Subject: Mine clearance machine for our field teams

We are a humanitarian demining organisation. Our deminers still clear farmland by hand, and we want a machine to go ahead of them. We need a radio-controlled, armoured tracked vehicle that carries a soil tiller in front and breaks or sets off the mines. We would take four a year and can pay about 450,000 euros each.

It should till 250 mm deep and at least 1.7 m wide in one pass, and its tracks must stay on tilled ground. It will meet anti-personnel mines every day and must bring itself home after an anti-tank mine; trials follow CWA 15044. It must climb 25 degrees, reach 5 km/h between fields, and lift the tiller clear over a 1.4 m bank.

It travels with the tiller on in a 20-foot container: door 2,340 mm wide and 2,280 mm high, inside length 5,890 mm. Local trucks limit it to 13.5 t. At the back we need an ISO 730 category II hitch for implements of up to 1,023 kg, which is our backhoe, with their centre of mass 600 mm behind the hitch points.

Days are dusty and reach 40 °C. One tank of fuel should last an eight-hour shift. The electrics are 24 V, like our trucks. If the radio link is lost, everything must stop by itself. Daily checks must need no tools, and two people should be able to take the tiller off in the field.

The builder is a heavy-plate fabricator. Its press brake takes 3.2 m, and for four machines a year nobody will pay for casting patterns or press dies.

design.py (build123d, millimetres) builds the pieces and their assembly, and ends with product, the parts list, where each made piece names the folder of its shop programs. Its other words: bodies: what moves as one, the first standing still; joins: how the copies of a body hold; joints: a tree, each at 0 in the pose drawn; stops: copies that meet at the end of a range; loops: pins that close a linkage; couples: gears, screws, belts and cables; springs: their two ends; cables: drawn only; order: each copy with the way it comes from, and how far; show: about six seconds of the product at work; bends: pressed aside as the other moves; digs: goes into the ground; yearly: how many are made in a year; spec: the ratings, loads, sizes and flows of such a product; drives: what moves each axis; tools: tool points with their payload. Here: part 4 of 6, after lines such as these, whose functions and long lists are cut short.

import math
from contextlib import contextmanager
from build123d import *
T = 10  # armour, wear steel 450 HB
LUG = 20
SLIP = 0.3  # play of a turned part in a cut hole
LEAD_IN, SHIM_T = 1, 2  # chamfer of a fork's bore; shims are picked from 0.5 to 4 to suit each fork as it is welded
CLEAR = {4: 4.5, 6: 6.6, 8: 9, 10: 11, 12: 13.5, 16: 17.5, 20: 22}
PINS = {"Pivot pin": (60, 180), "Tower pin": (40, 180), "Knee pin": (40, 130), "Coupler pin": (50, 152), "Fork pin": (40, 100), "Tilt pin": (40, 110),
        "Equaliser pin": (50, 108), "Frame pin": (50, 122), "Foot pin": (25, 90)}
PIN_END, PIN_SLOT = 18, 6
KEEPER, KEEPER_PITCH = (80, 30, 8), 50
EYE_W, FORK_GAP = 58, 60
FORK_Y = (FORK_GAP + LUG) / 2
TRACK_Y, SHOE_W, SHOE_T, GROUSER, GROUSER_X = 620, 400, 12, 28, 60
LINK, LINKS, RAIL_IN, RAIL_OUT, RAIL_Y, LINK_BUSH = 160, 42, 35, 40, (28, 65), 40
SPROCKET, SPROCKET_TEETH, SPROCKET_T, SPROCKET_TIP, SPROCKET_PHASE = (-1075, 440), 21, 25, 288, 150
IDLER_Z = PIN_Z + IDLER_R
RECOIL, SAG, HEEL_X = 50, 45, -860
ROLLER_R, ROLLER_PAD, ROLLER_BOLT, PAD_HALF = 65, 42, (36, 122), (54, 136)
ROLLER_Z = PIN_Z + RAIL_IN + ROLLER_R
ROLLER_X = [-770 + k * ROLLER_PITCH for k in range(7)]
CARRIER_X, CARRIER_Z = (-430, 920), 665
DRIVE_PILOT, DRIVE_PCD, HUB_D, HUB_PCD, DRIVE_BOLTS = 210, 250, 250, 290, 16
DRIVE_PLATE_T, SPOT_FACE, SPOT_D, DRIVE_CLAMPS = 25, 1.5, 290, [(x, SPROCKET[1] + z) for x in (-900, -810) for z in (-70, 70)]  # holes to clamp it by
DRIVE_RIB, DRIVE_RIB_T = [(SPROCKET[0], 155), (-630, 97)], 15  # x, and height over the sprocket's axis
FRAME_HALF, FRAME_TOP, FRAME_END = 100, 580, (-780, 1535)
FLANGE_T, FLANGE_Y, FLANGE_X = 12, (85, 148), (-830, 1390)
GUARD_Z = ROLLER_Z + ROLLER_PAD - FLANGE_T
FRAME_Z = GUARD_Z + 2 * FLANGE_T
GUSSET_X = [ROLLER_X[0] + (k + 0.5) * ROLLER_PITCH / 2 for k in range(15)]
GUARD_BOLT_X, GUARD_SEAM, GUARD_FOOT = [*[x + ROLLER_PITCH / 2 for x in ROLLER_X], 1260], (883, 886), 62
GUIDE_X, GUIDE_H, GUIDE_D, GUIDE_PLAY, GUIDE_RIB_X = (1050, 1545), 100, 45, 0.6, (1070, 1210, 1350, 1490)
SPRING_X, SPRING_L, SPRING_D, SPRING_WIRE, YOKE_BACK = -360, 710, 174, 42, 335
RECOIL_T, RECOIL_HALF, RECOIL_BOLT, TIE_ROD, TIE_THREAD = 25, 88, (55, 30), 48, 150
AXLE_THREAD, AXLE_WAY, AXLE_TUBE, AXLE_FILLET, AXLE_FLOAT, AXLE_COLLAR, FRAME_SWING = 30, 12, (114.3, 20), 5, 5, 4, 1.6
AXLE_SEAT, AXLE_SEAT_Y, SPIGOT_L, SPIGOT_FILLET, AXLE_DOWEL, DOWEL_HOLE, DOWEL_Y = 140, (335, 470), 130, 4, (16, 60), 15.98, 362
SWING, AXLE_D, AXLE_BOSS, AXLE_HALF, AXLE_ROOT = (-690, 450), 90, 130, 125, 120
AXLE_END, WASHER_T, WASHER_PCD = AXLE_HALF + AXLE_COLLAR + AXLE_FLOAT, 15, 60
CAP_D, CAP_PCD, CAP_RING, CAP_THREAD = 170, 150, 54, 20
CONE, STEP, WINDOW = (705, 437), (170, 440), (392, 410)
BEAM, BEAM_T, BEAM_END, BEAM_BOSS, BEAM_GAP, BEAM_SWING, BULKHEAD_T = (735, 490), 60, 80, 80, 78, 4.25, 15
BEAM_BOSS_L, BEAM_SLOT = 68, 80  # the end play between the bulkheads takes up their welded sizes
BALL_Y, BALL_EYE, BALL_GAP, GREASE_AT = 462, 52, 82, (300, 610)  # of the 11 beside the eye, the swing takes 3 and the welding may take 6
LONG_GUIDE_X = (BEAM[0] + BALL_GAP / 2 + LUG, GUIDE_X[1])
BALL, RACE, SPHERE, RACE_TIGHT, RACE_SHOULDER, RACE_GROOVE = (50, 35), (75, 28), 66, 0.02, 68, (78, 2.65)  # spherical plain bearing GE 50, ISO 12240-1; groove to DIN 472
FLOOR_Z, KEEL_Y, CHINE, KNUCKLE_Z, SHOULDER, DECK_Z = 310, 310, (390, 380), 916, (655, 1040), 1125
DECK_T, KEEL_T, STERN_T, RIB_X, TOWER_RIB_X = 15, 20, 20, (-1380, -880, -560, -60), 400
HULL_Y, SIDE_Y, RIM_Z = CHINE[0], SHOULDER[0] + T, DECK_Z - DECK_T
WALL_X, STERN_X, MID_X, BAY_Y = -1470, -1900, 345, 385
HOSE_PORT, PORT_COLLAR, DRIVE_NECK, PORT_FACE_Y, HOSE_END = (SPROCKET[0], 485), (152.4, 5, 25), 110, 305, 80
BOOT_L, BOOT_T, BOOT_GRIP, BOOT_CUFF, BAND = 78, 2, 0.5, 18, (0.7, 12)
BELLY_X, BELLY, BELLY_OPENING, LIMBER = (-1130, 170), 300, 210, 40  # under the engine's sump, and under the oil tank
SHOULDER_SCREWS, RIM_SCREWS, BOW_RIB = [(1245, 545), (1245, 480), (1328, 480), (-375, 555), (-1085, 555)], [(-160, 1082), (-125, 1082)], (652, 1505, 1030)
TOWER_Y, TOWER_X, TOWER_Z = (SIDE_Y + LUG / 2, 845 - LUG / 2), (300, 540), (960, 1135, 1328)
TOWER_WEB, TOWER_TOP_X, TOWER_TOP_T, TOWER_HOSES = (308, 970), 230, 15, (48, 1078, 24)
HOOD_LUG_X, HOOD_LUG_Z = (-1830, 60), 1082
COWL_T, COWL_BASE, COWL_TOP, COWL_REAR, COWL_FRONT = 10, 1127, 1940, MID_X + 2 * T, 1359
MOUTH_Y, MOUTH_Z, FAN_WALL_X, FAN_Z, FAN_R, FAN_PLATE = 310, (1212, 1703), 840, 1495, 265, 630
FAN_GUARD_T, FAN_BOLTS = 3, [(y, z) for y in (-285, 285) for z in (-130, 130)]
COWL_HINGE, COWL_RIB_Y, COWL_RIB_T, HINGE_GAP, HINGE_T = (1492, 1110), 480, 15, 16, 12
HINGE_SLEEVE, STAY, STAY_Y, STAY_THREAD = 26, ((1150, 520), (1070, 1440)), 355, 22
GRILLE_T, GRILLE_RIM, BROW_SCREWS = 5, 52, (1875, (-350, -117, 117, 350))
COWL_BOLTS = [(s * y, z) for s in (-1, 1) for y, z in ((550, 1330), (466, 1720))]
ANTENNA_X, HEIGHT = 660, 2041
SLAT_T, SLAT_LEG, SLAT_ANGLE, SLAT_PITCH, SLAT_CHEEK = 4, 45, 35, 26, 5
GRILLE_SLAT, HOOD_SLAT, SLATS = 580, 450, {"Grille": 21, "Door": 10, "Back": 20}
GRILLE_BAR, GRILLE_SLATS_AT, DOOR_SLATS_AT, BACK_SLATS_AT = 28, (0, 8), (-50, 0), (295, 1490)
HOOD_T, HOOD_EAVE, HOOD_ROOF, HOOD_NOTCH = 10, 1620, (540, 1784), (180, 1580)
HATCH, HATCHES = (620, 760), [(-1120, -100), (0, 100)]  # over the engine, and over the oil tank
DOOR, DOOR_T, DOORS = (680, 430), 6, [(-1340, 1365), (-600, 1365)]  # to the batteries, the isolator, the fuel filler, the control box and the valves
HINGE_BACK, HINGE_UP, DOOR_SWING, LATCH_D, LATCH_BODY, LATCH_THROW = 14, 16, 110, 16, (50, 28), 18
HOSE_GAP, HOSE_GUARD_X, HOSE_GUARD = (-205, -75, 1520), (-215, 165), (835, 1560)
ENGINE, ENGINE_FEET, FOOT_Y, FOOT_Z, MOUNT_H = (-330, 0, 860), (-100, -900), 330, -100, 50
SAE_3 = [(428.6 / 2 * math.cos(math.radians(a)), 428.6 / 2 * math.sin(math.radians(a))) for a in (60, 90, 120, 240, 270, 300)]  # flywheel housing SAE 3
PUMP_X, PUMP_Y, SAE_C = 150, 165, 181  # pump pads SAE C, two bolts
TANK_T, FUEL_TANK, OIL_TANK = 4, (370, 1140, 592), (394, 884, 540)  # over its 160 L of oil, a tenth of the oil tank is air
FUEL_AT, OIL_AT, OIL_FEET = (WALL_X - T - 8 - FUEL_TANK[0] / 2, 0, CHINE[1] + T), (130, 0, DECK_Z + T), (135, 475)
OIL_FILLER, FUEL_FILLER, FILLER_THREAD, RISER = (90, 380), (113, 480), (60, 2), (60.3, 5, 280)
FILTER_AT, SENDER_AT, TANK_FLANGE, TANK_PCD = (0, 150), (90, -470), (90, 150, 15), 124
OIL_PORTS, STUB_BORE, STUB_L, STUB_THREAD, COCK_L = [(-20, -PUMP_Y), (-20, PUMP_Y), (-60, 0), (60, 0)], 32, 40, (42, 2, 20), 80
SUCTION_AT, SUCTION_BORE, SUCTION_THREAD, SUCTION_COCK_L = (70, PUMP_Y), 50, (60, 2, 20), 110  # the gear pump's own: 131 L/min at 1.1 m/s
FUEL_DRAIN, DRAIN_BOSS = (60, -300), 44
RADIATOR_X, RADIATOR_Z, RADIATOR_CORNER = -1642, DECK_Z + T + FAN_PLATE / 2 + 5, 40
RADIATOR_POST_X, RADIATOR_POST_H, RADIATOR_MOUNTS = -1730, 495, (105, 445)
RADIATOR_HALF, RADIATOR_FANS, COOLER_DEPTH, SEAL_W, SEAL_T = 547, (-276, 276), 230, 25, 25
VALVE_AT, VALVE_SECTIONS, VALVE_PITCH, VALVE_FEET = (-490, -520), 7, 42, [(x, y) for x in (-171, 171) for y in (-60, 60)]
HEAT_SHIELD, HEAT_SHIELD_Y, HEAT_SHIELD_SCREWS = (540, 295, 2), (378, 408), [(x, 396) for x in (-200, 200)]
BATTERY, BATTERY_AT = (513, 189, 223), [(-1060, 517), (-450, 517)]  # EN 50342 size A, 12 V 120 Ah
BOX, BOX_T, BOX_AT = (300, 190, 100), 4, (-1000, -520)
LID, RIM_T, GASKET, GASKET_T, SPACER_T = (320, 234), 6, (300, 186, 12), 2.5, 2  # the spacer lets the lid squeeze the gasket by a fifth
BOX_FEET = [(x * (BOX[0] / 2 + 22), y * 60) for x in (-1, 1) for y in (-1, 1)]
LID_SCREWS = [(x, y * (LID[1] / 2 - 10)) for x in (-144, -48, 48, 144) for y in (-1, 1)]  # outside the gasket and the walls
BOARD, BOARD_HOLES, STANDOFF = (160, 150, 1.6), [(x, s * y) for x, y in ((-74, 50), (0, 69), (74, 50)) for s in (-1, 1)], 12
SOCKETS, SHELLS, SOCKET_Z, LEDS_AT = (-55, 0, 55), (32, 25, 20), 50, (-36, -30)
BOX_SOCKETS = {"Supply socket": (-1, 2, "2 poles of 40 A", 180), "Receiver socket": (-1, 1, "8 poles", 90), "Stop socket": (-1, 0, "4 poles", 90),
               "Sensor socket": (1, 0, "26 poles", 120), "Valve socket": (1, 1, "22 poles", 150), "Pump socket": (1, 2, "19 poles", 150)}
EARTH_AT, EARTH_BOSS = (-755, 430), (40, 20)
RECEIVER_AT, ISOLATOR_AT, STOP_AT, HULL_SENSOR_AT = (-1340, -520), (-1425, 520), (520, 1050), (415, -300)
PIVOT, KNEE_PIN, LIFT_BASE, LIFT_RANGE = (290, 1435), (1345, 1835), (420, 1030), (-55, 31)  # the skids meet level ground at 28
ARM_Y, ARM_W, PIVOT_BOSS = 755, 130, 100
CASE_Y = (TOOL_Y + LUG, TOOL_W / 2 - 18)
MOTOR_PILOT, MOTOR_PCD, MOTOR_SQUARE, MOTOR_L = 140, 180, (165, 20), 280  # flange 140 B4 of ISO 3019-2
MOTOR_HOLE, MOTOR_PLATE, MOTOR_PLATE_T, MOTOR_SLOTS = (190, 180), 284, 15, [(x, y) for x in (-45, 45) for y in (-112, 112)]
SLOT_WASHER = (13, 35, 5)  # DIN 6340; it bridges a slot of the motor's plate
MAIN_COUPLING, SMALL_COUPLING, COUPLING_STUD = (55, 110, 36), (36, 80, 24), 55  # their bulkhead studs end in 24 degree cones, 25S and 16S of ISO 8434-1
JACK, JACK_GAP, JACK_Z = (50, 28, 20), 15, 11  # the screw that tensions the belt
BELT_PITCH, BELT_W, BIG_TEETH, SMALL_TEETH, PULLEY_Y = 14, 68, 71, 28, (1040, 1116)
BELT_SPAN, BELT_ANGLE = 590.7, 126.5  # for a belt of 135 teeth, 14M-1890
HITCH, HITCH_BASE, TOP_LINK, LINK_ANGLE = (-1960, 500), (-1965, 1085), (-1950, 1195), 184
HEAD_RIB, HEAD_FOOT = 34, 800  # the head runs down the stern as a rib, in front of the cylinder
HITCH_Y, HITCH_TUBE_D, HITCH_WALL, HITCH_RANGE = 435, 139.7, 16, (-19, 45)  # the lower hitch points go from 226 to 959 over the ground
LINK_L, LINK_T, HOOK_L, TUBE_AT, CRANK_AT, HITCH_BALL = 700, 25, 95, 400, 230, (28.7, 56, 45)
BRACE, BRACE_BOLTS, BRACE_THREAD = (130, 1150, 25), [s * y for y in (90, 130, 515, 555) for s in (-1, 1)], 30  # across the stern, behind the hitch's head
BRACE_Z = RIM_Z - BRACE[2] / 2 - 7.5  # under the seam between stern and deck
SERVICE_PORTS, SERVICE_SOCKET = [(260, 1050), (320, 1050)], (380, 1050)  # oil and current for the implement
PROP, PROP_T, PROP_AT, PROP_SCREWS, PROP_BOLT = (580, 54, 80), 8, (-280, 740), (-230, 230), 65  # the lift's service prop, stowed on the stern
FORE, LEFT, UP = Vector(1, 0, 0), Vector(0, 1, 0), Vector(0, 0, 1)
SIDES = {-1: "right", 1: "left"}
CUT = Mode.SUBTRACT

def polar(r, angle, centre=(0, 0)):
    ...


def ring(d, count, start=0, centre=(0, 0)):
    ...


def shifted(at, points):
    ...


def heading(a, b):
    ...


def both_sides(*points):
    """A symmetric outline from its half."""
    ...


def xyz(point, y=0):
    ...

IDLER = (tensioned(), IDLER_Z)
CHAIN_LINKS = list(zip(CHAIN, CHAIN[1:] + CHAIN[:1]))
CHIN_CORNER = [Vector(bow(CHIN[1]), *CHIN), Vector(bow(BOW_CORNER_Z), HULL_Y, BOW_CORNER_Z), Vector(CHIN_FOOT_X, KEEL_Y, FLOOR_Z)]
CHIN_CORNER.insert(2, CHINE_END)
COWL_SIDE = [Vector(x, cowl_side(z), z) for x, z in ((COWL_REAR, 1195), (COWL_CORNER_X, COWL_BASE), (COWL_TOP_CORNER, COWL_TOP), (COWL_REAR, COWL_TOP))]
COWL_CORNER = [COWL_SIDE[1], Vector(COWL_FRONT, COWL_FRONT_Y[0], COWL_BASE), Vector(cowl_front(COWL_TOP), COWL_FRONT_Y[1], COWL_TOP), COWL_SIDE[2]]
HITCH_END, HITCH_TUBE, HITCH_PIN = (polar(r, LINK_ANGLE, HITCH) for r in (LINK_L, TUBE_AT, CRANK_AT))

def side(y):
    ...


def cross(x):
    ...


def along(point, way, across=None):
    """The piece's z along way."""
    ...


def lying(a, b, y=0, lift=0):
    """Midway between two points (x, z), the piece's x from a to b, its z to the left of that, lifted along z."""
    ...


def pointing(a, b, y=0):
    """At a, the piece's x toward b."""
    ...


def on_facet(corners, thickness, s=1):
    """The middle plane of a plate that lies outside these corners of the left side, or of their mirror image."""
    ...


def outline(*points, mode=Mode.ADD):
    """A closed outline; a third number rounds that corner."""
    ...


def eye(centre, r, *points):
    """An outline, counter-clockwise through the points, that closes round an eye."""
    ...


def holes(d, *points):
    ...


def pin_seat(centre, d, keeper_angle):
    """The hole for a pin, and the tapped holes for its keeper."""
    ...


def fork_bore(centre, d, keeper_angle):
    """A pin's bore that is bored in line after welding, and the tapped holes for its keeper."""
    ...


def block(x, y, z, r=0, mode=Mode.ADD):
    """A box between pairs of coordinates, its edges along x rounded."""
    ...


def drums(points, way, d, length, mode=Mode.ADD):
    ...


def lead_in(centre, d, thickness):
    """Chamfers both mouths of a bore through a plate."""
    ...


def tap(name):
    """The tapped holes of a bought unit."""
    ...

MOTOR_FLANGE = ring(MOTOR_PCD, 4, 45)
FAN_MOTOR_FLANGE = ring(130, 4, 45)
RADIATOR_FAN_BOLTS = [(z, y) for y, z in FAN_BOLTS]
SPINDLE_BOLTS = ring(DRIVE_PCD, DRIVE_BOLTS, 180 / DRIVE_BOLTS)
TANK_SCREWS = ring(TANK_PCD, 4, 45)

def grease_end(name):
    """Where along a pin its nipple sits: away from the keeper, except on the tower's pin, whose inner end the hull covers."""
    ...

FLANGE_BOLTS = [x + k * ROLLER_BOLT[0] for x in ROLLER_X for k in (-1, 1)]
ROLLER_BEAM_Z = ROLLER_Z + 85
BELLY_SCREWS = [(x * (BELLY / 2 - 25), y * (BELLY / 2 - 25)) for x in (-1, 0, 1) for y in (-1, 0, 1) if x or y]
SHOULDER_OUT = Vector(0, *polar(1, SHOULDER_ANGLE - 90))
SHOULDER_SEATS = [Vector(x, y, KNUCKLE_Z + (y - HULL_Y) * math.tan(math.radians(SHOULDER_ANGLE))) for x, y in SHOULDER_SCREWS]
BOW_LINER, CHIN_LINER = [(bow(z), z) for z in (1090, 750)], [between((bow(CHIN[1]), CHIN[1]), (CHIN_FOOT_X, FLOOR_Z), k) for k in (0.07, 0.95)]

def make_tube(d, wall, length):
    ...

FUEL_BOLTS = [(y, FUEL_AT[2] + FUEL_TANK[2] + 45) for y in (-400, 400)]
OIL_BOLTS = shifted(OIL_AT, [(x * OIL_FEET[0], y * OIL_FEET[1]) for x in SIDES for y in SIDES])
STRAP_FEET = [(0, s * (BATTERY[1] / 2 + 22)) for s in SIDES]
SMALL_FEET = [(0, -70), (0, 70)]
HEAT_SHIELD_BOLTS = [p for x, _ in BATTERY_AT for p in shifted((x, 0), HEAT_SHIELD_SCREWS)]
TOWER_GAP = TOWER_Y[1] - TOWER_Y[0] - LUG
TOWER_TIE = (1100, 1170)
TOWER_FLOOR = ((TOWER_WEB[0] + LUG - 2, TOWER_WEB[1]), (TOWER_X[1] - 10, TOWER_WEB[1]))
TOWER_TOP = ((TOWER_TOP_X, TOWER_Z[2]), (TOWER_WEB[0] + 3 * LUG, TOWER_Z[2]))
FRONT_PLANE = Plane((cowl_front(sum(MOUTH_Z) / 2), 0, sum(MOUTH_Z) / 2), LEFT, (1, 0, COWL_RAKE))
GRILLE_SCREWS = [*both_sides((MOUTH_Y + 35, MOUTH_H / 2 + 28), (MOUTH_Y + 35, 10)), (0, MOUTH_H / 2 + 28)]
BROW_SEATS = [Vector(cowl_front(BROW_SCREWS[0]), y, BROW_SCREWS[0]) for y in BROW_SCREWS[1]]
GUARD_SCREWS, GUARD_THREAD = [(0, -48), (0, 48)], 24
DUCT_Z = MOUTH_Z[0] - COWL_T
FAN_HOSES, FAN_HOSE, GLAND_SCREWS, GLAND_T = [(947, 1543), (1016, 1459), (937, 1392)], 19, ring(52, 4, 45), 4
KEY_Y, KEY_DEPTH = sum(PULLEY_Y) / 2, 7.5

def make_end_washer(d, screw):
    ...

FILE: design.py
def make_rotor_washer():
    return make_end_washer(100, 16)


def make_damper_washer():
    return make_end_washer(36, 10)


def make_motor_washer():
    """Also the pulley's outer flange: it goes on after the belt."""
    return make_end_washer(140, 12)


def make_jack_block():
    with BuildPart() as part:
        with BuildSketch():
            outline(*both_sides((JACK[0] / 2, 0), (JACK[0] / 2, JACK[1], 6)))
            holes(12, (0, JACK_Z))
        extrude(amount=JACK[2] / 2, both=True)
    return part.part


def make_motor_plate():
    """The jack screw pushes it along its slots to tension the belt; x lies along the belt."""
    with BuildPart() as part:
        with BuildSketch():
            Circle(MOTOR_PLATE / 2)
            holes(MOTOR_PILOT + SLIP, (0, 0))
            holes(12, *MOTOR_FLANGE)
            with Locations(*MOTOR_SLOTS):
                SlotCenterToCenter(10, CLEAR[12], mode=CUT)
        extrude(amount=MOTOR_PLATE_T / 2, both=True)
    return part.part


def make_slot_washer():
    bore, d, thickness = SLOT_WASHER
    return make_tube(d, (d - bore) / 2, thickness)


def make_rotor_motor():
    """An axial piston motor with its ports in the end cap; its flange lies on z = 0."""
    square, flange = MOTOR_SQUARE
    with BuildPart() as part:
        with BuildSketch():
            RectangleRounded(square, square, 20)
            holes(CLEAR[12], *MOTOR_FLANGE)
        extrude(amount=-flange)
        drums([(0, 0, 0)], UP, MOTOR_PILOT, 10)
        drums([(0, 0, 0)], -UP, 150, MOTOR_L - 80)
        block((-85, 85), (-50, 50), (-MOTOR_L, 80 - MOTOR_L), 15)
        drums([(0, 0, 10)], -UP, 50, 110, CUT)
    return part.part


def make_motor_shaft():
    shoulder, end = (y - CASE_Y[0] for y in PULLEY_Y)
    with BuildPart() as part:
        drums([(0, 0, -99.5)], UP, 49.9, 99.5 + shoulder)
        drums([(0, 0, shoulder)], UP, 39.98, end - shoulder - 2)
        block((15, 23), (-5.98, 5.98), (shoulder + 6, end - 8))
        tap("Motor shaft")
    return part.part


def tip_radius(teeth):
    return teeth * BELT_PITCH / math.tau - 1.4


def make_pulley(teeth, bore, key_w, key_to):
    with BuildPart() as part:
        with BuildSketch(Plane.XY.offset(PULLEY_Y[0])):
            Circle(tip_radius(teeth))
            holes(8.6, *ring(2 * tip_radius(teeth) - 3, teeth))
            Circle(bore / 2, mode=CUT)
            Rectangle(key_to, key_w, align=(Align.MIN, Align.CENTER), mode=CUT)
        extrude(amount=PULLEY_Y[1] - PULLEY_Y[0])
        if teeth == SMALL_TEETH:
            with BuildSketch(Plane.XY.offset(PULLEY_Y[0])):
                Circle(tip_radius(teeth) + 9)
                Circle(bore, mode=CUT)
            extrude(amount=3)
    return part.part


def make_belt():
    """From the rotor's axis, along x to the motor's."""
    span, big, small = BELT_SPAN, tip_radius(BIG_TEETH), tip_radius(SMALL_TEETH)
    wrap = math.degrees(math.acos((big - small) / span))
    with BuildPart() as part:
        with BuildSketch(Plane.XY.offset(KEY_Y)):
            for out, mode in ((4.5, Mode.ADD), (0.02, CUT)):
                ends = [polar(big + out, wrap), polar(big + out, -wrap), polar(small + out, -wrap, (span, 0)), polar(small + out, wrap, (span, 0))]
                with BuildLine():
                    ThreePointArc(ends[0], (-big - out, 0), ends[1])
                    Line(*ends[1:3])
                    ThreePointArc(ends[2], (span + small + out, 0), ends[3])
                    Line(ends[3], ends[0])
                make_face(mode=mode)
        extrude(amount=BELT_W / 2, both=True)
    return part.part


# ---- Rear hitch

def make_hitch_lug():
    with BuildPart() as part:
        with BuildSketch():
            eye(HITCH, 45, (STERN_X, HITCH[1] - 90), (STERN_X, HITCH[1] + 130), (HITCH[0] - 45, HITCH[1] + 60))
            fork_bore(HITCH, 40, 90)
        extrude(amount=LUG / 2, both=True)
        lead_in(HITCH, 40, LUG)
    return part.part


def make_hitch_head():
    """Takes the cylinder, and the top link of an implement in a hole of 25.7."""
    with BuildPart() as part:
        with BuildSketch():
            outline((STERN_X, HEAD_FOOT), (STERN_X, RIM_Z), (STERN_X - 12, TOP_LINK[1] + 40, 25), (TOP_LINK[0] - 42, TOP_LINK[1] + 40, 35), (HITCH_BASE[0] - 48, HITCH_BASE[1] - 44, 30),
                (STERN_X - HEAD_RIB, HITCH_BASE[1] - 55, 25), (STERN_X - HEAD_RIB, HEAD_FOOT + 150), (STERN_X - 10, HEAD_FOOT))
            pin_seat(HITCH_BASE, 40, 90)
            holes(25.7, TOP_LINK)
        extrude(amount=LUG / 2, both=True)
    return part.part


def make_hitch_link():
    """From its pivot along x; the hook is welded to its square end."""
    end, deep = LINK_L - HOOK_L, HITCH_TUBE_D / 2 + 12
    with BuildPart() as part:
        with BuildSketch():
            eye((0, 0), 54, (TUBE_AT, -deep, 100), (end, -45), (end, 45), (TUBE_AT, deep, 100))
            holes(70 + SLIP, (0, 0))
        extrude(amount=LINK_T / 2, both=True)
    return part.part


def make_hitch_hook():
    """A weld-on quick hook, about its ball; it comes up under the ball on an implement's pin, and its catch springs over it."""
    r = HITCH_BALL[1] / 2 + 0.1
    with BuildPart() as part:
        with BuildSketch():
            outline((-HOOK_L, -45), (-20, -62, 60), (58, -40, 50), (66, 62), (50, 62), (r, 0), (0, 0), (-10, 40), (-45, 62, 15), (-HOOK_L, 45))
        extrude(amount=18, both=True)
        Sphere(r, mode=CUT)
        drums([(0, 0, -18)], UP, 46, 36, CUT)
    return part.part


def make_hitch_ball():
    bore, d, width = HITCH_BALL
    with BuildPart() as part:
        with BuildSketch(Plane.XZ):
            Circle(d / 2)
            outline((bore / 2, -width / 2), (d, -width / 2), (d, width / 2), (bore / 2, width / 2), mode=Mode.INTERSECT)
        revolve(axis=Axis.Z)
    return part.part


def make_lift_prop():
    """A length of channel along z. For work under the raised arms it is laid over a lift cylinder's rod, between barrel and collar, and shut by its bolt."""
    length, gap, height = PROP
    half = gap / 2 + PROP_T
    with BuildPart() as part:
        with BuildSketch():
            outline(*both_sides((half, 0), (half, height), (gap / 2, height), (gap / 2, PROP_T)))
        extrude(amount=length / 2, both=True)
        drums([(0, 0, z) for z in PROP_SCREWS], LEFT, CLEAR[12], PROP_T, CUT)
        drums([(-half, PROP_BOLT, 0)], FORE, CLEAR[10], 2 * half, CUT)
    return part.part


def make_hitch_tube():
    return make_tube(HITCH_TUBE_D, HITCH_WALL, 2 * HITCH_Y - LINK_T)


def make_hitch_crank():
    """Drawn along the links."""
    with BuildPart() as part:
        with BuildSketch():
            r = HITCH_TUBE_D / 2 + 14
            eye((CRANK_AT, 0), 40, (TUBE_AT, -r), (TUBE_AT, r))
            with Locations((TUBE_AT, 0)):
                Circle(r)
            holes(HITCH_TUBE_D + SLIP, (TUBE_AT, 0))
            pin_seat((CRANK_AT, 0), 40, 0)
        extrude(amount=LUG / 2, both=True)
    return part.part


# ---- The plan of assembly. fit() notes where copies stand, what they belong to, how they come in and what joins them.

PLACES, BODIES, JOINS, ORDER, JOINTS, LOOPS, COUPLES, STOPS, SPRINGS, BENDS, DRIVES = {}, {"hull": []}, [], [], [], [], [], [], [], [], []
BENCH = [(ORDER, "hull")]


def fit(name, places, way=UP, travel=200, body=None, also=False, **joins):
    """One step. also: in the same step as the one before."""
    steps, owner = BENCH[-1]
    known = PLACES.setdefault(name, [])
    places = places if isinstance(places, list) else [places]
    names = [f"{name}-{len(known) + k + 1}" for k in range(len(places))]
    known += places
    BODIES.setdefault(body or owner, []).extend(names)
    JOINS.extend([copy, other, kind] for kind, others in joins.items() for copy in names for other in others)
    if also:
        steps[-1]["put"] += names
    else:
        steps.append({"put": list(names), **({"in_place": way} if isinstance(way, str) else {"path": [list(move) for move in way]} if isinstance(way,
            list) else {"from": list(way), "travel": travel})})
    return names

@contextmanager
def group(name, way=UP, travel=1500, body=None):
    """What is built aside and then put in as one."""
    BENCH.append(([], body or BENCH[-1][1]))
    yield
    ORDER.append({"group": name, "steps": BENCH.pop()[0]})
    BENCH[-1][0].append({"put": [f"@{name}"], **({"path": [list(move) for move in way]} if isinstance(way, list) else {"from": list(way), "travel": travel})})


def bolt(size, points, way, body=None, kind="Bolt", beyond=()):
    """Bolts whose heads bear at these points and face that way; beyond: their way on from there, out of a corner."""
    travel = int(size.partition("x")[2]) + 3
    return fit(f"{kind} {size}", [along(Vector(p), way) for p in points], [way * travel, *beyond] if beyond else way, travel, body)


def pin(name, face, way, toward, body=None, nipple=True, beyond=()):
    """A pin that goes in at this face, its keeper, which lies toward that side, and its grease nipple."""
    d, grip = PINS[name]
    if nipple:
        with group(f"{name.lower()} {len(PLACES.get(name, [])) + 1}", [way * (grip + 18), *beyond] if beyond else way, grip + 18, body):
            fit(name, along(face, way, toward))
            end = way * grease_end(name)
            fit("Grease nipple", along(face + end, end.normalized()), end.normalized(), 10)
    else:
        fit(name, along(face, way, toward), way, grip + 5, body)
    middle = face + toward * (d / 2 - PIN_SLOT + KEEPER[1] / 2 + 0.2) + way * (KEEPER[2] / 2)
    fit("Keeper", along(middle, way, toward.cross(way)), [toward * 8, way * 40, *beyond], body=body)
    bolt("M10x20", [middle + way * (KEEPER[2] / 2) + toward.cross(way) * (k * KEEPER_PITCH / 2) for k in SIDES], way, body, beyond=beyond)


def bushes(name, boss, centre, axis, half, body=None):
    for k in SIDES:
        fit(name, along(centre + axis * (k * half), axis * k), axis * k, 90, body, press=boss)


def shims(name, centre, gap, way, body=None):
    """One on each side of a boss, slipped in from that way before the pin."""
    fit(name, [along(centre + LEFT * (k * (gap - SHIM_T) / 2), LEFT) for k in SIDES], way, 250, body)


def couplings(size, points, plate):
    """Bulkhead couplings that face aft from a plate of this thickness, and their lock nuts."""
    fit(f"{size} coupling", [along(p, -FORE) for p in points], -FORE, COUPLING_STUD + 5)
    fit(f"{size} lock nut", [along(p + FORE * plate, FORE) for p in points], FORE, COUPLING_STUD)


def hinge(name, on, moves, at, axis=LEFT, **words):
    JOINTS.append({"name": name, "type": "hinge", "on": on, "moves": moves, "at": list(at), "axis": list(axis), **words})


def cylinder(kind, name, on, base, to, end, y, way, travel=600, swing=0):
    """A cylinder between two bodies; the eye of its rod closes the loop. swing: it is turned so far into place about its base."""
    # The brake of a cylinder's drive is its load-holding valve
    barrel = fit(f"{kind} barrel", pointing(base, end, y), way, travel, f"{name} barrel")
    rod = fit(f"{kind} rod", pointing(end, base, y), body=f"{name} rod", also=True)
    if kind == "Lift":
        for at, part in ((base, "barrel"), (end, "rod")):
            fit("Eye bush", along(xyz(at, y), LEFT), body=f"{name} {part}", also=True)
    if swing:
        BENCH[-1][0][-1]["turn"] = {"at": list(xyz(base, y)), "axis": list(LEFT), "angle": swing}
    hinge(f"{name} swing", on, f"{name} barrel", xyz(base, y))
    JOINTS.append({"name": f"{name} stroke", "type": "slide", "on": f"{name} barrel", "moves": f"{name} rod", "at": list(xyz(base, y)),
        "axis": list(xyz(polar(1, heading(base, end))))})
    LOOPS.append({"between": [f"{name} rod", to], "at": list(xyz(end, y)), "axis": list(LEFT)})
    return barrel + rod


def upright(x, y, z, out, up=1):
    """A plate across the machine, its own x along out (to the left if 1), its y up or down."""
    return Plane((x, y, z), LEFT * out, FORE * (out * up)).location


def build_hull():
    floor = fit("Hull floor", Location())
    keel = fit("Keel plate", Pos(0, 0, FLOOR_Z + KEEL_T / 2), weld=floor)
    bulkheads = fit("Beam bulkhead", [cross(BEAM[0] + k * (BEAM_GAP + BULKHEAD_T) / 2) for k in SIDES], weld=keel)
    bulkheads += fit("Hull frame", [cross(x) for x in RIB_X], weld=keel) + fit("Tower frame", cross(TOWER_RIB_X), weld=keel)
    flanks = {s: fit(f"Hull side {word}", Location(), LEFT * s, weld=floor + bulkheads) for s, word in SIDES.items()}
    both = flanks[-1] + flanks[1]
    corners = [c for s in SIDES for c in fit("Chin corner", on_facet(CHIN_CORNER, T, s).location, LEFT * s, weld=floor + flanks[s])]
    prow = fit("Bow", Location(), FORE, weld=floor + both + corners)
    for name, line in (("Chin liner", CHIN_LINER), ("Bow liner", BOW_LINER)):
        fit(name, lying(*line, lift=-LUG / 2), [FORE * -150, UP * 900], weld=prow)
    fit("Bow rib", [side(s * BOW_RIB[0]) for s in SIDES], FORE, weld=prow)
    wall = fit("Rear wall", cross(WALL_X - T / 2), -FORE, weld=floor + both)
    seats = {s: fit("Axle seat", along(xyz(SWING, s * sum(AXLE_SEAT_Y) / 2), LEFT * s, UP), LEFT * s, weld=flanks[s]) for s in SIDES}
    fit("Axle tube", along(xyz(SWING), LEFT), UP, 900, weld=seats[-1] + seats[1])
    for s in SIDES:
        fit("Engine bracket", [upright(ENGINE[0] + x, s * HULL_Y, ENGINE[2] + FOOT_Z - MOUNT_H, -s, -1) for x in ENGINE_FEET], UP, 600, weld=flanks[s])
    tray = fit("Stern floor", Pos(0, 0, CHINE[1] + T / 2), -FORE, weld=wall)
    quarters = fit("Stern side", [side(s * (SIDE_Y - T / 2)) for s in SIDES], -FORE, 500, weld=wall + tray)
    stern = fit("Stern", cross(STERN_X + STERN_T / 2), -FORE, weld=quarters + tray)
    rear_deck = fit("Rear deck", Pos(0, 0, DECK_Z - DECK_T / 2), weld=both + wall + quarters + stern)
    front_deck = fit("Front deck", Pos(0, 0, DECK_Z - DECK_T / 2), weld=both + rear_deck)
    fit("Battery tray", [Pos(*at, DECK_Z + T / 2) for at in BATTERY_AT], weld=rear_deck)
    fit("Earth boss", Pos(*EARTH_AT, DECK_Z), weld=rear_deck)
    fit("Radiator post", [Plane((RADIATOR_POST_X, s * (RADIATOR_HALF + MOUNT_H), DECK_Z + RADIATOR_POST_H / 2), FORE * s, UP).location for s in SIDES], weld=rear_deck)
    middle = fit("Mid bulkhead", cross(MID_X + T / 2), weld=front_deck)
    fit("Hinge lug", [side(s * COWL_RIB_Y + k * (HINGE_GAP + HINGE_T) / 2) for s in SIDES for k in SIDES], FORE, weld=prow)
    fit("Hitch lug", [side(s * HITCH_Y + k * FORK_Y) for s in SIDES for k in SIDES], -FORE, weld=stern)
    fit("Hitch head", [side(k * FORK_Y) for k in SIDES], -FORE, weld=stern)
    for s in SIDES:
        out, inner, outer = LEFT * s, s * TOWER_Y[0], s * TOWER_Y[1]
        knees = fit("Tower knee", [upright(x, 0, 0, s) for x in (TOWER_X[0] + 55, TOWER_X[1] - 25)], out, 300, weld=flanks[s])
        plate = fit("Tower plate", side(inner), out, weld=flanks[s] + knees + middle)
        collar = lambda k: along(xyz(LIFT_BASE, s * ARM_Y + k * s * (TOWER_GAP + FORK_GAP) / 4), LEFT)
        fit("Tower collar", collar(-1), out, weld=plate)
        between_cheeks, rear = Pos(0, s * ARM_Y, 0), TOWER_WEB[0]
        sole = fit("Tower floor", lying(*TOWER_FLOOR, s * ARM_Y, LUG / 2), out, weld=plate)
        webs, back = (fit(name, between_cheeks * cross(rear + k * LUG), out, weld=plate + sole) for name, k in (("Tower wall", 0.5), ("Tower back", 2.5)))
        webs += sole + back + fit("Tower tie", between_cheeks * Pos(0, 0, sum(TOWER_TIE) / 2) * cross(rear + 1.5 * LUG), out, weld=plate + webs + back)
        webs += fit("Tower top", lying(*TOWER_TOP, s * ARM_Y, TOWER_TOP_T / 2), out, weld=plate + back)
        with group(f"{SIDES[s]} tower cheek", out, 200):
            plate = fit("Tower plate", side(outer), weld=webs)
            fit("Tower collar", collar(1), -out, weld=plate)
        fit("Port collar", along(xyz(HOSE_PORT, s * (HULL_Y - PORT_COLLAR[2] / 2)), out), [-out * 300, UP * 900], weld=flanks[s])
        axle = fit("Stub axle", along(xyz(SWING, s * TRACK_Y), out, UP), out, press=seats[s])
        fit("Axle dowel", Pos(SWING[0], s * DOWEL_Y, SWING[1] + AXLE_ROOT / 2), UP, 900, press=axle + seats[s])
        facing = Vector(0, s * SHOULDER_OUT.Y, SHOULDER_OUT.Z)
        bolt("M12x20", [Vector(p.X, s * p.Y, p.Z) + facing * T for p in SHOULDER_SEATS], facing)
        bolt("M10x20", [xyz(p, s * SIDE_Y) for p in RIM_SCREWS], out)
    for x in BELLY_X:
        fit("Belly cover", along(Vector(x, 0, FLOOR_Z - T / 2), -UP), -UP)
        bolt("M12x30", [(*p, FLOOR_Z - T) for p in shifted((x, 0), BELLY_SCREWS)], -UP, kind="Sunk screw")
    with group("equaliser", LEFT, 1300, "equaliser"):
        beam = fit("Equaliser", Pos(0, 0, BEAM[1]) * cross(BEAM[0]))
        boss = fit("Beam boss", along(xyz(BEAM), FORE), FORE, weld=beam)
        for s, word in SIDES.items():
            seat = along(xyz(BEAM, s * BALL_Y), FORE)
            fit("Ball race", seat, FORE, 60, press=fit("Beam eye", seat, FORE, weld=beam))
            fit("Equaliser ball", seat, body=f"{word} ball", also=True)
            fit("Race clip", seat * Pos(0, 0, RACE[1] / 2), FORE, 30)
        bushes("Leg bush", boss, xyz(BEAM), FORE, BEAM_BOSS_L / 2)
    pin("Equaliser pin", xyz(BEAM) + FORE * (BEAM_GAP / 2 + BULKHEAD_T), FORE, UP, nipple=False)
    fit("Grease nipple", Pos(*GREASE_AT, DECK_Z), UP, 10)  # a line leads from it to the equaliser's pin
    hinge("equaliser", "hull", "equaliser", xyz(BEAM), FORE, range=[-BEAM_SWING, BEAM_SWING], holds_by="load")
    STOPS.extend({"joint": "equaliser", "at": s * BEAM_SWING, "between": beam + flanks[s]} for s in SIDES)


def build_track(s):
    word, y, out = SIDES[s], s * TRACK_Y, LEFT * s
    frame, wheels = f"{word} frame", {}
    at = lambda point, v=0: xyz(point, y + s * v)

    def roller(name, place, way, travel):
        fit("Roller axle", place, way, travel)
        wheels[name] = fit("Roller shell", place, body=name, also=True)
        hinge(name, frame, name, place.position)

    with group(frame, out, 400, frame):
        top = fit("Frame top", Pos(0, y, FRAME_TOP - T / 2))
        seat = fit("Spring seat", Pos(0, y, 0) * cross(SPRING_X - RECOIL_T - LUG / 2), -UP, weld=top)
        beam = fit("Roller beam", Pos(0, y, ROLLER_BEAM_Z + LUG / 2), -UP, weld=seat)
        plates = {k: fit("Frame side", side(y + k * (FRAME_HALF - T / 2)), LEFT * k, weld=top + seat + beam) for k in SIDES}
        carrier = fit("Drive plate", side(y - s * (FRAME_HALF + DRIVE_PLATE_T / 2)), -out, weld=plates[-s])
        for k in SIDES:
            a, b = (at((x, SPROCKET[1] + k * z), -FRAME_HALF - DRIVE_PLATE_T) for x, z in DRIVE_RIB)
            fit("Drive rib", Plane((a + b) / 2, b - a, (b - a).cross(-out)).location, -out, weld=carrier)
        boss = fit("Axle boss", along(at(SWING), LEFT), out, 300, weld=plates[s] + carrier)
        doubler = fit("Axle doubler", side(y + s * (FRAME_HALF + T / 2)), out, weld=plates[s] + boss)
        fit("Cap ring", along(at(SWING, FRAME_HALF + T + CAP_RING / 2), out), out, weld=doubler)
        flange = lambda k, z: Plane((0, y + k * ROLLER_BOLT[1], z), FORE, UP * k).location
        for k in SIDES:
            face = y + k * FRAME_HALF
            strip_ = fit("Flange", flange(k, FRAME_Z - FLANGE_T / 2), -UP, weld=plates[k])
            fit("Gusset", [upright(x, face, FRAME_Z, k) for x in GUSSET_X], LEFT * k, weld=plates[k] + strip_)
            name, span = ("Idler guide", GUIDE_X) if k == s else ("Long guide", LONG_GUIDE_X)
            guide = fit(name, Plane((sum(span) / 2, face + k * GUIDE_D, IDLER_Z), UP, FORE * k).location, LEFT * k, weld=plates[k])
            fit("Guide rib", [Plane((x, face, IDLER_Z), UP, FORE * -k).location for x in GUIDE_RIB_X], LEFT * k, weld=plates[k] + guide)
            fit("Carrier bracket", [Pos(x, y + k * ROLLER_BOLT[1], CARRIER_Z - ROLLER_PAD) for x in CARRIER_X], LEFT * k, weld=plates[k])
        fit("Equaliser lug", [upright(BEAM[0] + k * (BALL_GAP + LUG) / 2, y - s * FRAME_HALF, BEAM[1], -s) for k in SIDES], -out, weld=plates[-s])
        fit("Lashing cone", along(at(CONE, FRAME_HALF), out), out, weld=plates[s])
        fit("Jack pad", Plane(at(STEP, FRAME_HALF), FORE, UP * s).location, out, weld=plates[s])
        bushes("Axle bush", boss, at(SWING), LEFT, AXLE_HALF)

        slide, line = f"{word} yoke", lambda x: Pos(x, y, IDLER_Z)
        on_line = lambda x: at((x, IDLER_Z))
        with group(f"{word} recoil cartridge", FORE, 2200):  # the rod's thread takes the nut while the spring is still free
            adjuster = fit("Track adjuster", Plane(on_line(SPRING_X), FORE, UP * s).location, body=slide)
            spring = fit("Recoil spring", along(on_line(SPRING_X), FORE), -FORE, 950)
            plate = fit("Recoil plate", along(on_line(SPRING_X - RECOIL_T / 2), FORE), -FORE)
            nut = fit("Adjuster nut", along(on_line(SPRING_X - RECOIL_T), -FORE), -FORE, 160, slide)
        bolt("M12x45", [(SPRING_X - RECOIL_T / 2, y + k * RECOIL_BOLT[0], ROLLER_BEAM_Z) for k in SIDES], -UP)
        fit("Idler yoke", line(IDLER[0]), FORE, 700, slide, press=adjuster)  # the chain's tension keeps the yoke's socket on the ram
        wheels[f"{word} idler"] = fit("Idler wheel", line(IDLER[0]), body=f"{word} idler", also=True)
        JOINTS.append({"name": f"{word} recoil", "type": "slide", "on": frame, "moves": slide, "at": list(at(IDLER)), "axis": list(FORE), "range": [-RECOIL, 0]})
        STOPS.extend([{"joint": f"{word} recoil", "at": 0, "between": nut + plate}, {"joint": f"{word} recoil", "at": -RECOIL, "between": adjuster + plate}])
        SPRINGS.append({"copy": spring[0], "from": [frame, list(on_line(SPRING_X))], "to": [slide, list(on_line(SPRING_X + SPRING_L))]})
        hinge(f"{word} idler", slide, f"{word} idler", at(IDLER))

        drive = along(at(SPROCKET), out, UP)
        spindle = fit("Drive spindle", drive, out, 400)
        hub = fit("Drive hub", drive, body=f"{word} sprocket", also=True)
        sun = fit("Drive sun", drive, body=f"{word} sun", also=True)
        bolt("M16x45", [at(p, SPOT_FACE - FRAME_HALF - DRIVE_PLATE_T) for p in shifted(SPROCKET, SPINDLE_BOLTS)], -out)
        sprocket = fit("Sprocket", Pos(xyz(SPROCKET)) * side(y), out, 300, f"{word} sprocket")
        bolt("M16x45", [at(p, SPROCKET_T / 2) for p in ring(HUB_PCD, DRIVE_BOLTS, 0, SPROCKET)], out, f"{word} sprocket")
        hinge(f"{word} track", frame, f"{word} sprocket", at(SPROCKET))
        hinge(f"{word} motor", frame, f"{word} sun", at(SPROCKET))
        COUPLES.append({"follows": f"{word} motor", "drive": f"{word} track", "ratio": -50, "between": sun + hub, "unit": True})
        DRIVES.append({"joint": f"{word} track", "by": spindle + sun, "rated": 12000, "peak": 19000, "speed": 352,
            "brake": True})  # 70 cc at 400 bar for pull, 38 cc for speed; 50 to 1

        for n, x in enumerate(ROLLER_X):
            roller(f"{word} roller {n + 1}", Pos(x, y, ROLLER_Z), -UP, 200)
        for k in SIDES:
            row = y + k * ROLLER_BOLT[1]
            bolt("M16x40", [(x, row, FRAME_Z) for x in FLANGE_BOLTS], UP, beyond=[LEFT * (k * 150)])
            with group(f"{word} frame's {SIDES[k]} guard", LEFT * k, 150):
                strip_ = fit("Guard flange", flange(k, GUARD_Z + FLANGE_T / 2))
                skirt, nose = (fit(name, side(y + k * (FRAME_HALF - T / 2)), -UP, weld=strip_) for name in ("Guard skirt", "Guard nose"))
                for x in GUSSET_X[:-2]:
                    fit("Guard rib", upright(x, y + k * FRAME_HALF, GUARD_Z, k, -1), LEFT * k, weld=strip_ + (skirt if x < GUARD_SEAM[0] else nose))
            bolt("M16x45", [(x, row, GUARD_Z) for x in GUARD_BOLT_X], -UP)
            fit("Nut M16", [Pos(x, row, FRAME_Z) for x in GUARD_BOLT_X], [UP * 25, LEFT * (k * 150)])
        for n, x in enumerate(CARRIER_X):
            roller(f"{word} carrier {n + 1}", Pos(x, y, CARRIER_Z) * Rot(0, 180, 0), UP, 200)
        for k in SIDES:
            bolt("M16x35", [(x + i * ROLLER_BOLT[0], y + k * ROLLER_BOLT[1], CARRIER_Z - ROLLER_PAD - T) for x in CARRIER_X for i in SIDES], -UP, beyond=[LEFT * (k * 150)])
    pin("Frame pin", xyz(BEAM, s * BALL_Y) - FORE * (BALL_GAP / 2 + LUG), -FORE, UP, frame, beyond=[UP * 170, out * 700])
    boot = along(xyz(HOSE_PORT, s * (HULL_Y - 5)), -out, UP)
    with group(f"{word} port seal", [-out * 250, UP * 900]):
        seal = fit("Port seal", boot, press=[f"Port collar-{1 + (s > 0)}"])
        cuff = fit("Seal cuff", boot * Pos(0, 0, BOOT_L - (BOOT_CUFF - BOOT_T) / 2), body=frame, also=True, press=spindle)
        fit("Collar clamp", boot * Pos(0, 0, BOOT_CUFF / 2), out, 30, clamp=seal)
        band = fit("Neck clamp", boot * Pos(0, 0, BOOT_L - BOOT_CUFF / 2), -out, 30, frame, clamp=cuff)
    BENDS.extend(seal + moving for moving in (spindle, cuff, band))
    fit("Axle washer", along(at(SWING, AXLE_END + WASHER_T / 2), out), out)
    bolt("M12x40", [at(p, AXLE_END + WASHER_T) for p in ring(WASHER_PCD, 4, 45, SWING)], out)
    cap = FRAME_HALF + 2 * T + CAP_RING
    fit("Axle cap", along(at(SWING, cap - T / 2), out), out, body=frame)
    bolt("M8x25", [at(p, cap) for p in ring(CAP_PCD, 8, 0, SWING)], out, frame)
    fit("Grease nipple", along(at(SWING, cap), out), out, 10, frame)
    chain = fit("Track chain", side(y), "wound", body=frame)
    fit("Track shoe", [lying(b, a, y, RAIL_OUT) for a, b in CHAIN_LINKS], body=frame, also=True)
    JOINTS.append({"name": f"{word} swing", "type": "turn-slide", "on": "hull", "moves": frame, "at": list(at(SWING)), "axis": list(LEFT),
        "range": {"turn": [-FRAME_SWING, FRAME_SWING], "slide": [-AXLE_FLOAT, AXLE_FLOAT]}, "holds_by": "load"})
    JOINTS.append({"name": f"{word} ball", "type": "slide", "on": frame, "moves": f"{word} ball", "at": list(xyz(BEAM, s * BALL_Y)), "axis": list(FORE)})
    LOOPS.append({"between": [f"{word} ball", "equaliser"], "type": "ball", "at": list(xyz(BEAM, s * BALL_Y))})
    COUPLES.extend({"follows": name, "drive": f"{word} track", "between": wheel + sprocket, "belt": chain[0]} for name, wheel in wheels.items())


def build_tank(name, size, at, filler, riser, unit, unit_at):
    centre = Pos(at[0], at[1], at[2] + size[2] / 2)
    lower = fit(f"{name} bottom", centre * Rot(0, 180, 0))
    upper = fit(f"{name} top", centre, weld=lower)
    for s in SIDES:
        fit(f"{name} end", centre * side(s * (size[1] - TANK_T) / 2), LEFT * s, weld=lower + upper)
    neck, seat = centre * Pos(*filler, size[2] / 2 + riser), centre * Pos(*unit_at, size[2] / 2 + TANK_FLANGE[2])
    fit("Filler neck", neck, weld=fit("Filler riser", neck * Pos(0, 0, -riser / 2), weld=upper) if riser else upper)
    fit("Tank flange", seat * Pos(0, 0, -TANK_FLANGE[2]), weld=upper)

    def close():
        fit("Filler cap", neck * Pos(0, 0, 35))
        fit(unit, seat, UP, 650)
        bolt("M8x20", [(seat * Pos(*p, 8)).position for p in TANK_SCREWS], UP)
    return lower, close


def build_fan(name, spider, at, turn=0):
    """A spider with its motor and fan; at is the middle of its opening in the cooler's shroud."""
    place = lambda ahead: along(at + FORE * ahead, FORE)
    with group(f"{name} spider", FORE, 200):
        fit(spider, place(COWL_T / 2))
        motor = fit("Fan motor", place(COWL_T), FORE)
        shaft = fit("Fan shaft", place(COWL_T), body=name, also=True)
        bolt("M8x20", [at + Vector(0, *p) for p in FAN_MOTOR_FLANGE], -FORE)
        fit("Fan", place(COWL_T), -FORE, body=name)
        bolt("M8x20", [at + FORE * (COWL_T - 59)], -FORE, name)
    fit("Fan guard", place(COWL_T) * Rot(0, 0, turn), FORE)
    hinge(name, "hull", name, at, FORE)
    DRIVES.append({"joint": name, "by": motor + shaft, "rated": 30, "peak": 38, "speed": 14400})  # 14 cc at 200 bar


def build_power_pack():
    with group("fuel tank", UP, 900):
        lower, close = build_tank("Fuel tank", FUEL_TANK, FUEL_AT, FUEL_FILLER, RISER[2], "Fuel sender", SENDER_AT)
        fit("Fuel tank tab", [Pos(0, *p) * cross(WALL_X - T - 4) for p in FUEL_BOLTS], FORE, weld=lower)
        drain = Vector(FUEL_AT) + Vector(FUEL_DRAIN)
        fit("Drain boss", Pos(drain - UP * (T / 2)), -UP, weld=lower)
        fit("Drain plug", along(drain - UP * T, -UP), -UP, 20)
        close()
    bolt("M10x20", [(WALL_X - T - 8, *p) for p in FUEL_BOLTS], -FORE)
    couplings("Small", [Vector(STERN_X, *p) for p in SERVICE_PORTS], STERN_T)
    fit("Stern brace", Pos(STERN_X + STERN_T, 0, BRACE_Z), [FORE * 60, UP * 400])
    bolt("M12x45", [(STERN_X, y, BRACE_Z) for y in BRACE_BOLTS], -FORE)
    feet = [Vector(ENGINE) + Vector(x, s * FOOT_Y, FOOT_Z) for x in ENGINE_FEET for s in SIDES]
    fit("Engine mount", [Pos(p - UP * MOUNT_H) for p in feet], UP, 500)
    with group("power pack"):
        fit("Engine", Pos(ENGINE))
        fit("Pump drive", Pos(ENGINE), FORE)
        bolt("M10x30", [Vector(ENGINE) + Vector(15, *p) for p in SAE_3], FORE)
        for s, name in ((-1, "Travel pumps"), (1, "Rotor pump")):
            pad = Vector(ENGINE) + Vector(PUMP_X, s * PUMP_Y, 0)
            fit(name, Pos(pad), FORE)
            bolt("M16x45", [pad + Vector(20, k * SAE_C / 2, 0) for k in SIDES], FORE)
    for s in SIDES:
        bolt("M16x40", [p + UP * 20 for p in feet if p.Y * s > 0], UP, beyond=[UP * 500, LEFT * (s * 700)])
    with group("oil tank"):
        lower, close = build_tank("Oil tank", OIL_TANK, OIL_AT, OIL_FILLER, 0, "Return filter", FILTER_AT)
        fit("Oil tank foot", [Pos(OIL_AT[0] + k * OIL_FEET[0], 0, DECK_Z + T / 2) for k in SIDES], -UP, weld=lower)
        for stub, valve, ports in (("Suction stub", "Suction valve", [SUCTION_AT]), ("Hose stub", "Ball valve", OIL_PORTS)):
            fit(stub, [along(Vector(*p, OIL_AT[2]), -UP) for p in shifted(OIL_AT, ports)], -UP, weld=lower)
            fit(valve, [along(Vector(*p, OIL_AT[2] - STUB_L + STUB_THREAD[2]), -UP) for p in shifted(OIL_AT, ports)], -UP, 30)
        close()
    bolt("M12x25", [(*p, DECK_Z + T) for p in OIL_BOLTS], UP)
    fit("Valve block", Pos(*VALVE_AT, DECK_Z))
    bolt("M10x25", [(*p, DECK_Z + 12) for p in shifted(VALVE_AT, VALVE_FEET)], UP)
    with group("radiator"):
        middle = Vector(RADIATOR_X, 0, RADIATOR_Z)
        core = fit("Radiator", along(middle, FORE))
        for word, y in zip(SIDES.values(), RADIATOR_FANS):
            build_fan(f"{word} rear fan", "Radiator spider", middle + LEFT * y, 90)
            bolt("M10x30", [middle + Vector(COWL_T + FAN_GUARD_T, *p) for p in shifted((y, 0), RADIATOR_FAN_BOLTS)], FORE)
        fit("Radiator seal", along(middle - FORE * COOLER_DEPTH, -FORE), -FORE, glue=core)
        for s in SIDES:
            fit("Radiator mount", [along(Vector(RADIATOR_POST_X, s * RADIATOR_HALF, DECK_Z + h), LEFT * s) for h in RADIATOR_MOUNTS], LEFT * s, 30)
    for s in SIDES:
        bolt("M16x30", [(RADIATOR_POST_X, s * (RADIATOR_HALF + MOUNT_H + T), DECK_Z + h) for h in RADIATOR_MOUNTS], LEFT * s)


def build_electrics():
    top = DECK_Z + BATTERY[2] - 23
    bolt("M10x16", [(*EARTH_AT, DECK_Z + EARTH_BOSS[1])], UP)
    fit("Heat shield", [Pos(x, 0, DECK_Z) for x, _ in BATTERY_AT])
    bolt("M8x16", [(*p, DECK_Z + HEAT_SHIELD[2]) for p in HEAT_SHIELD_BOLTS], UP)
    fit("Battery", [Pos(*at, DECK_Z) for at in BATTERY_AT])
    fit("Battery strap", [Pos(*at, top + 4) for at in BATTERY_AT])
    bolt("M10x220", [(*p, top + 8) for at in BATTERY_AT for p in shifted(at, STRAP_FEET)], UP)
    for name, at in (("Isolator", ISOLATOR_AT), ("Radio receiver", RECEIVER_AT), ("Hull sensor", HULL_SENSOR_AT)):
        fit(name, Pos(*at, DECK_Z))
        bolt("M8x16", [(*p, DECK_Z + 6) for p in shifted(at, SMALL_FEET)], UP)
    box = Pos(*BOX_AT, DECK_Z + 6)
    spot = lambda x, y, z: (box * Pos(x, y, z)).position
    with group("control box"):
        tray = fit("Box tray", box)
        ends = [e for k in SIDES for e in fit("Box end", box * Rot(0, 0, 90 - 90 * k) * Pos(BOX[0] / 2, 0, 0), FORE * k, weld=tray)]
        rim = fit("Box rim", box * Pos(0, 0, BOX[2]), weld=tray + ends)
        fit("Box spacer", box * Pos(0, 0, BOX[2] + RIM_T), weld=rim)
        fit("Standoff", [box * Pos(*p, BOX_T) for p in BOARD_HOLES])
        fit("Controller board", box * Pos(0, 0, BOX_T + STANDOFF))
        bolt("M4x8", [spot(*p, BOX_T + STANDOFF + BOARD[2]) for p in BOARD_HOLES], UP, kind="Cap screw")
        for name, (end, k, *_) in BOX_SOCKETS.items():
            fit(name, along(spot(end * (BOX[0] / 2 + 4), SOCKETS[k], SOCKET_Z), FORE * end), FORE * end, 30)
        fit("Box gasket", box * Pos(0, 0, BOX[2] + RIM_T))
        fit("Box lid", box * Pos(0, 0, BOX[2] + RIM_T + SPACER_T))
        fit("Sight glass", box * Pos(*LEDS_AT, BOX[2] + RIM_T + SPACER_T + BOX_T), UP, 15)
        bolt("M6x12", [spot(*p, BOX[2] + RIM_T + SPACER_T + BOX_T) for p in LID_SCREWS], UP)
    bolt("M8x16", [(*p, DECK_Z + 4) for p in shifted(BOX_AT, BOX_FEET)], UP)
    fit("Stop button", [along(Vector(STERN_X, *p), -FORE) for p in both_sides(STOP_AT)], -FORE)


def build_slats(bank, centre, out, up, plate, body=None):
    """A bank of slats that stands out from the middle of a plate's window."""
    slat, length = ("Grille slat", GRILLE_SLAT) if bank == "Grille" else ("Hood slat", HOOD_SLAT)
    seat = Plane(centre, out, up).location
    cheeks = fit(f"{bank} cheek", [seat * side(k * (length + SLAT_CHEEK) / 2) for k in SIDES], out, body=body, weld=plate)
    fit(slat, [seat * Pos(0, 0, (k - (SLATS[bank] - 1) / 2) * SLAT_PITCH) for k in range(SLATS[bank])], out, body=body, weld=cheeks)

def build_door(name, plate, size, seat, wall, hinges, handle):
    """A door or hatch, hinged at its rear edge and shut by a spring bolt. seat: its middle on the wall, x forward and z outward."""
    at = lambda x, y, z: (seat * Pos(x, y, z)).position
    out, edge, height = at(0, 0, 1) - seat.position, size[0] / 2, DOOR_T + LATCH_BODY[1] / 2
    axis = FORE.cross(out)
    knuckles = [Plane(at(-edge - HINGE_BACK, y, HINGE_UP), FORE, axis).location for y in hinges]
    leaf = fit(plate, seat * Pos(0, 0, DOOR_T / 2), out, body=name)
    fit("Handle", seat * Pos(*handle, DOOR_T), out, body=name, weld=leaf)
    if plate == "Hood door":
        build_slats("Door", at(*DOOR_SLATS_AT, DOOR_T), out, UP, leaf, name)
    for knuckle in knuckles:
        pair = fit("Hinge base", knuckle, out, weld=wall) + fit("Hinge leaf", knuckle, body=name, also=True, weld=leaf)
    build_latch(f"{name} latch", name, along(at(edge, 0, height), FORE), out, leaf)
    fit("Latch eye", Plane(at(edge + 3 + T / 2, 0, 0), -axis, FORE).location, FORE, 30, weld=wall)
    hinge(name, "hull", name, knuckles[0].position, axis, range=[0, DOOR_SWING], after={f"{name} latch": -LATCH_THROW}, holds_by=pair)
    STOPS.extend([{"joint": name, "at": 0, "between": leaf + wall}, {"joint": name, "at": DOOR_SWING, "between": pair}])


def build_latch(name, on, place, way, seat):
    pair = fit("Latch body", place, way, 60, on, weld=seat) + fit("Latch bolt", place, body=name, also=True)
    JOINTS.append({"name": name, "type": "slide", "on": on, "moves": name, "at": list(place.position), "axis": list(Plane(place).z_dir), "range": [-LATCH_THROW, 0],
        "holds_by": pair})
    STOPS.extend({"joint": name, "at": end, "between": pair} for end in (-LATCH_THROW, 0))
    return pair


def build_covers():
    fit("Cowl stay", [Plane(xyz(STAY[0], s * STAY_Y), xyz(STAY[1]) - xyz(STAY[0]), xyz(polar(s, heading(*STAY) + 90))).location for s in SIDES], UP, 900)
    for s in SIDES:
        bolt("M12x30", [xyz(STAY[0], s * (HULL_Y + T))], LEFT * s, beyond=[UP * 135, LEFT * (s * 500)])
    with group("cowl", [FORE * 3, UP * 900]):
        frame = fit("Cowl frame", cross(MID_X + 1.5 * T))
        front = fit("Cowl front", Location(), FORE, weld=frame)
        floor = fit("Duct floor", Pos(0, 0, DUCT_Z + COWL_T / 2), -UP, weld=front)
        wall = fit("Fan wall", Pos(0, 0, FAN_Z) * cross(FAN_WALL_X + COWL_T / 2), -UP, 800, weld=floor)
        for s in SIDES:
            fit("Duct side", side(s * (MOUTH_Y + COWL_T / 2)), LEFT * s, weld=wall + front + floor)
            plate = fit("Cowl side", on_facet(COWL_SIDE, COWL_T, s).location, LEFT * s, weld=frame + front)
            fit("Cowl corner", on_facet(COWL_CORNER, COWL_T, s).location, FORE + LEFT * (s / 2) + UP / 2, weld=plate + front)
        ribs = fit("Cowl rib", [side(s * COWL_RIB_Y) for s in SIDES], FORE, weld=front)
        fit("Cowl sill", Location(), FORE, weld=front + ribs)
        fit("Hinge sleeve", [along(xyz(COWL_HINGE, s * COWL_RIB_Y), LEFT) for s in SIDES], LEFT, 30)
        fit("Hose grommet", [along(xyz(p, MOUTH_Y), -LEFT) for p in FAN_HOSES], -LEFT, 20)
        bolt("M6x12", [xyz(p, MOUTH_Y - GLAND_T) for at in FAN_HOSES for p in shifted(at, GLAND_SCREWS)], -LEFT, beyond=[LEFT * -50, FORE * 500])
        bolt("M10x16", [p + FRONT_PLANE.z_dir * COWL_T for p in BROW_SEATS], FRONT_PLANE.z_dir)
        fit("Antenna", Pos(ANTENNA_X, 0, COWL_TOP + COWL_T))
        fit("Antenna guard", Pos(ANTENNA_X, 0, COWL_TOP + COWL_T))
        bolt("M8x30", [(*p, COWL_TOP) for p in shifted((ANTENNA_X, 0), GUARD_SCREWS)], -UP, beyond=[UP * -900])
        with group("oil cooler", -FORE, 700):
            shroud = Vector(FAN_WALL_X - COWL_T - FAN_GUARD_T, 0, FAN_Z)
            fit("Oil cooler", along(shroud, FORE))
            build_fan("front fan", "Fan spider", shroud)
        bolt("M10x40", [(FAN_WALL_X + COWL_T, y, FAN_Z + z) for y, z in FAN_BOLTS], FORE)
    bolt("M10x20", [(MID_X, *p) for p in COWL_BOLTS], -FORE)
    for s in SIDES:
        bolt("M12x30", [xyz(STAY[1], s * MOUTH_Y)], LEFT * -s, beyond=[FORE * 500])
    grille = FRONT_PLANE.offset(COWL_T).location
    with group("grille", FRONT_PLANE.z_dir, 200):
        build_slats("Grille", (grille * Pos(GRILLE_SLATS_AT)).position, -FRONT_PLANE.z_dir, FRONT_PLANE.y_dir, fit("Grille", grille))
    bolt("M12x20", [(grille * Pos(*p, GRILLE_T)).position for p in GRILLE_SCREWS], FRONT_PLANE.z_dir)
    for s in SIDES:
        bolt("M20x60", [xyz(COWL_HINGE, s * (COWL_RIB_Y + HINGE_GAP / 2 + HINGE_T))], LEFT * s)
        fit("Nut M20", along(xyz(COWL_HINGE, s * (COWL_RIB_Y - HINGE_GAP / 2 - HINGE_T)), LEFT * -s), LEFT * -s, 30)
    with group("hood"):
        roof = fit("Hood roof", Pos(0, 0, HOOD_ROOF[1] + HOOD_T / 2))
        panels = {s: fit(f"Hood side {word}", Location(), LEFT * s, weld=roof) for s, word in SIDES.items()}
        back = fit("Hood back", cross(STERN_X + HOOD_T / 2), -FORE, weld=roof + panels[-1] + panels[1])
        for at in both_sides(BACK_SLATS_AT):
            build_slats("Back", (STERN_X, *at), -FORE, UP, back)
        for s in SIDES:
            fit("Hood lug", [Pos(x, 0, HOOD_LUG_Z) * side(s * (SIDE_Y + T / 2)) for x in HOOD_LUG_X], LEFT * s, weld=panels[s])
            for word, at in zip(("rear", "front"), DOORS):
                seat = Plane(xyz(at, s * SIDE_Y), FORE, LEFT * s).location
                build_door(f"{SIDES[s]} {word} door", "Hood door", DOOR, seat, panels[s], (-130, 130), (200, -s * (DOOR[1] / 2 - 30)))
            guard = fit("Hose guard", Plane((sum(HOSE_GUARD_X) / 2, s * SIDE_Y, 0), LEFT * s, UP).location, LEFT * s, weld=panels[s])
            fit("Hose guard end", upright(HOSE_GUARD_X[0] - DOOR_T / 2, s * SIDE_Y, 0, s), LEFT * s, weld=panels[s] + guard)
        for name, at in zip(("engine hatch", "oil hatch"), HATCHES):
            build_door(name, "Hood hatch", HATCH, Pos(*at, HOOD_ROOF[1] + HOOD_T), roof, (-250, 250), (220, math.copysign(300, at[1])))
    for s in SIDES:
        bolt("M10x20", [(x, s * (SIDE_Y + T), HOOD_LUG_Z) for x in HOOD_LUG_X], LEFT * s)


def build_hitch():
    ahead = xyz(polar(1, LINK_ANGLE))
    link_plane = lambda at, y: Plane(xyz(at, y), ahead, LEFT).location
    with group("hitch", -FORE, 300, "hitch"):
        tube = fit("Hitch tube", along(xyz(HITCH_TUBE), LEFT))
        for s in SIDES:
            fit("Hitch crank", link_plane(HITCH, s * FORK_Y), LEFT * s, 500, weld=tube)
            link = fit("Hitch link", link_plane(HITCH, s * HITCH_Y), LEFT * s, weld=tube)
            boss = fit("Hitch boss", along(xyz(HITCH, s * HITCH_Y), LEFT), LEFT * s, weld=link)
            bushes("Hitch bush", boss, xyz(HITCH, s * HITCH_Y), LEFT, FORK_GAP / 2 - 4 - SHIM_T)
            fit("Hitch hook", link_plane(HITCH_END, s * HITCH_Y), -FORE, weld=link)
            fit("Hitch ball", link_plane(HITCH_END, s * HITCH_Y), also=True)
    face = FORK_Y + LUG / 2
    for s in SIDES:
        shims("Hitch shim", xyz(HITCH, s * HITCH_Y), FORK_GAP, -UP)
        pin("Fork pin", xyz(HITCH, s * (HITCH_Y + face)), LEFT * s, UP)
    unit = cylinder("Hitch", "hitch cylinder", "hull", HITCH_BASE, "hitch", HITCH_PIN, 0, [xyz((-60, 35)), xyz((-60, 80)), FORE * -500])
    pin("Fork pin", xyz(HITCH_BASE, -face), -LEFT, UP)
    pin("Fork pin", xyz(HITCH_PIN, -face), -LEFT, ahead, body="hitch")
    hinge("hitch", "hull", "hitch", xyz(HITCH), range=HITCH_RANGE)
    DRIVES.append({"joint": "hitch", "by": unit, "rated": 16000, "peak": 20000, "speed": 15, "brake": True})  # 118 kN of pull at its port relief of 200 bar, on 0.17 to 0.23 m
    fit("Socket", along(Vector(STERN_X, *SERVICE_SOCKET), -FORE), -FORE, 30)
    prop = Plane((STERN_X, *PROP_AT), LEFT, UP).location
    fit("Lift prop", prop, -FORE, 100)
    bolt("M12x25", [(prop * Pos(0, PROP_T, z)).position for z in PROP_SCREWS], -FORE)
    flank = PROP[1] / 2 + PROP_T
    bolt("M10x85", [(prop * Pos(flank, PROP_BOLT, 0)).position], LEFT)
    fit("Nut M10", along((prop * Pos(-flank, PROP_BOLT, 0)).position, -LEFT), -LEFT, 20)
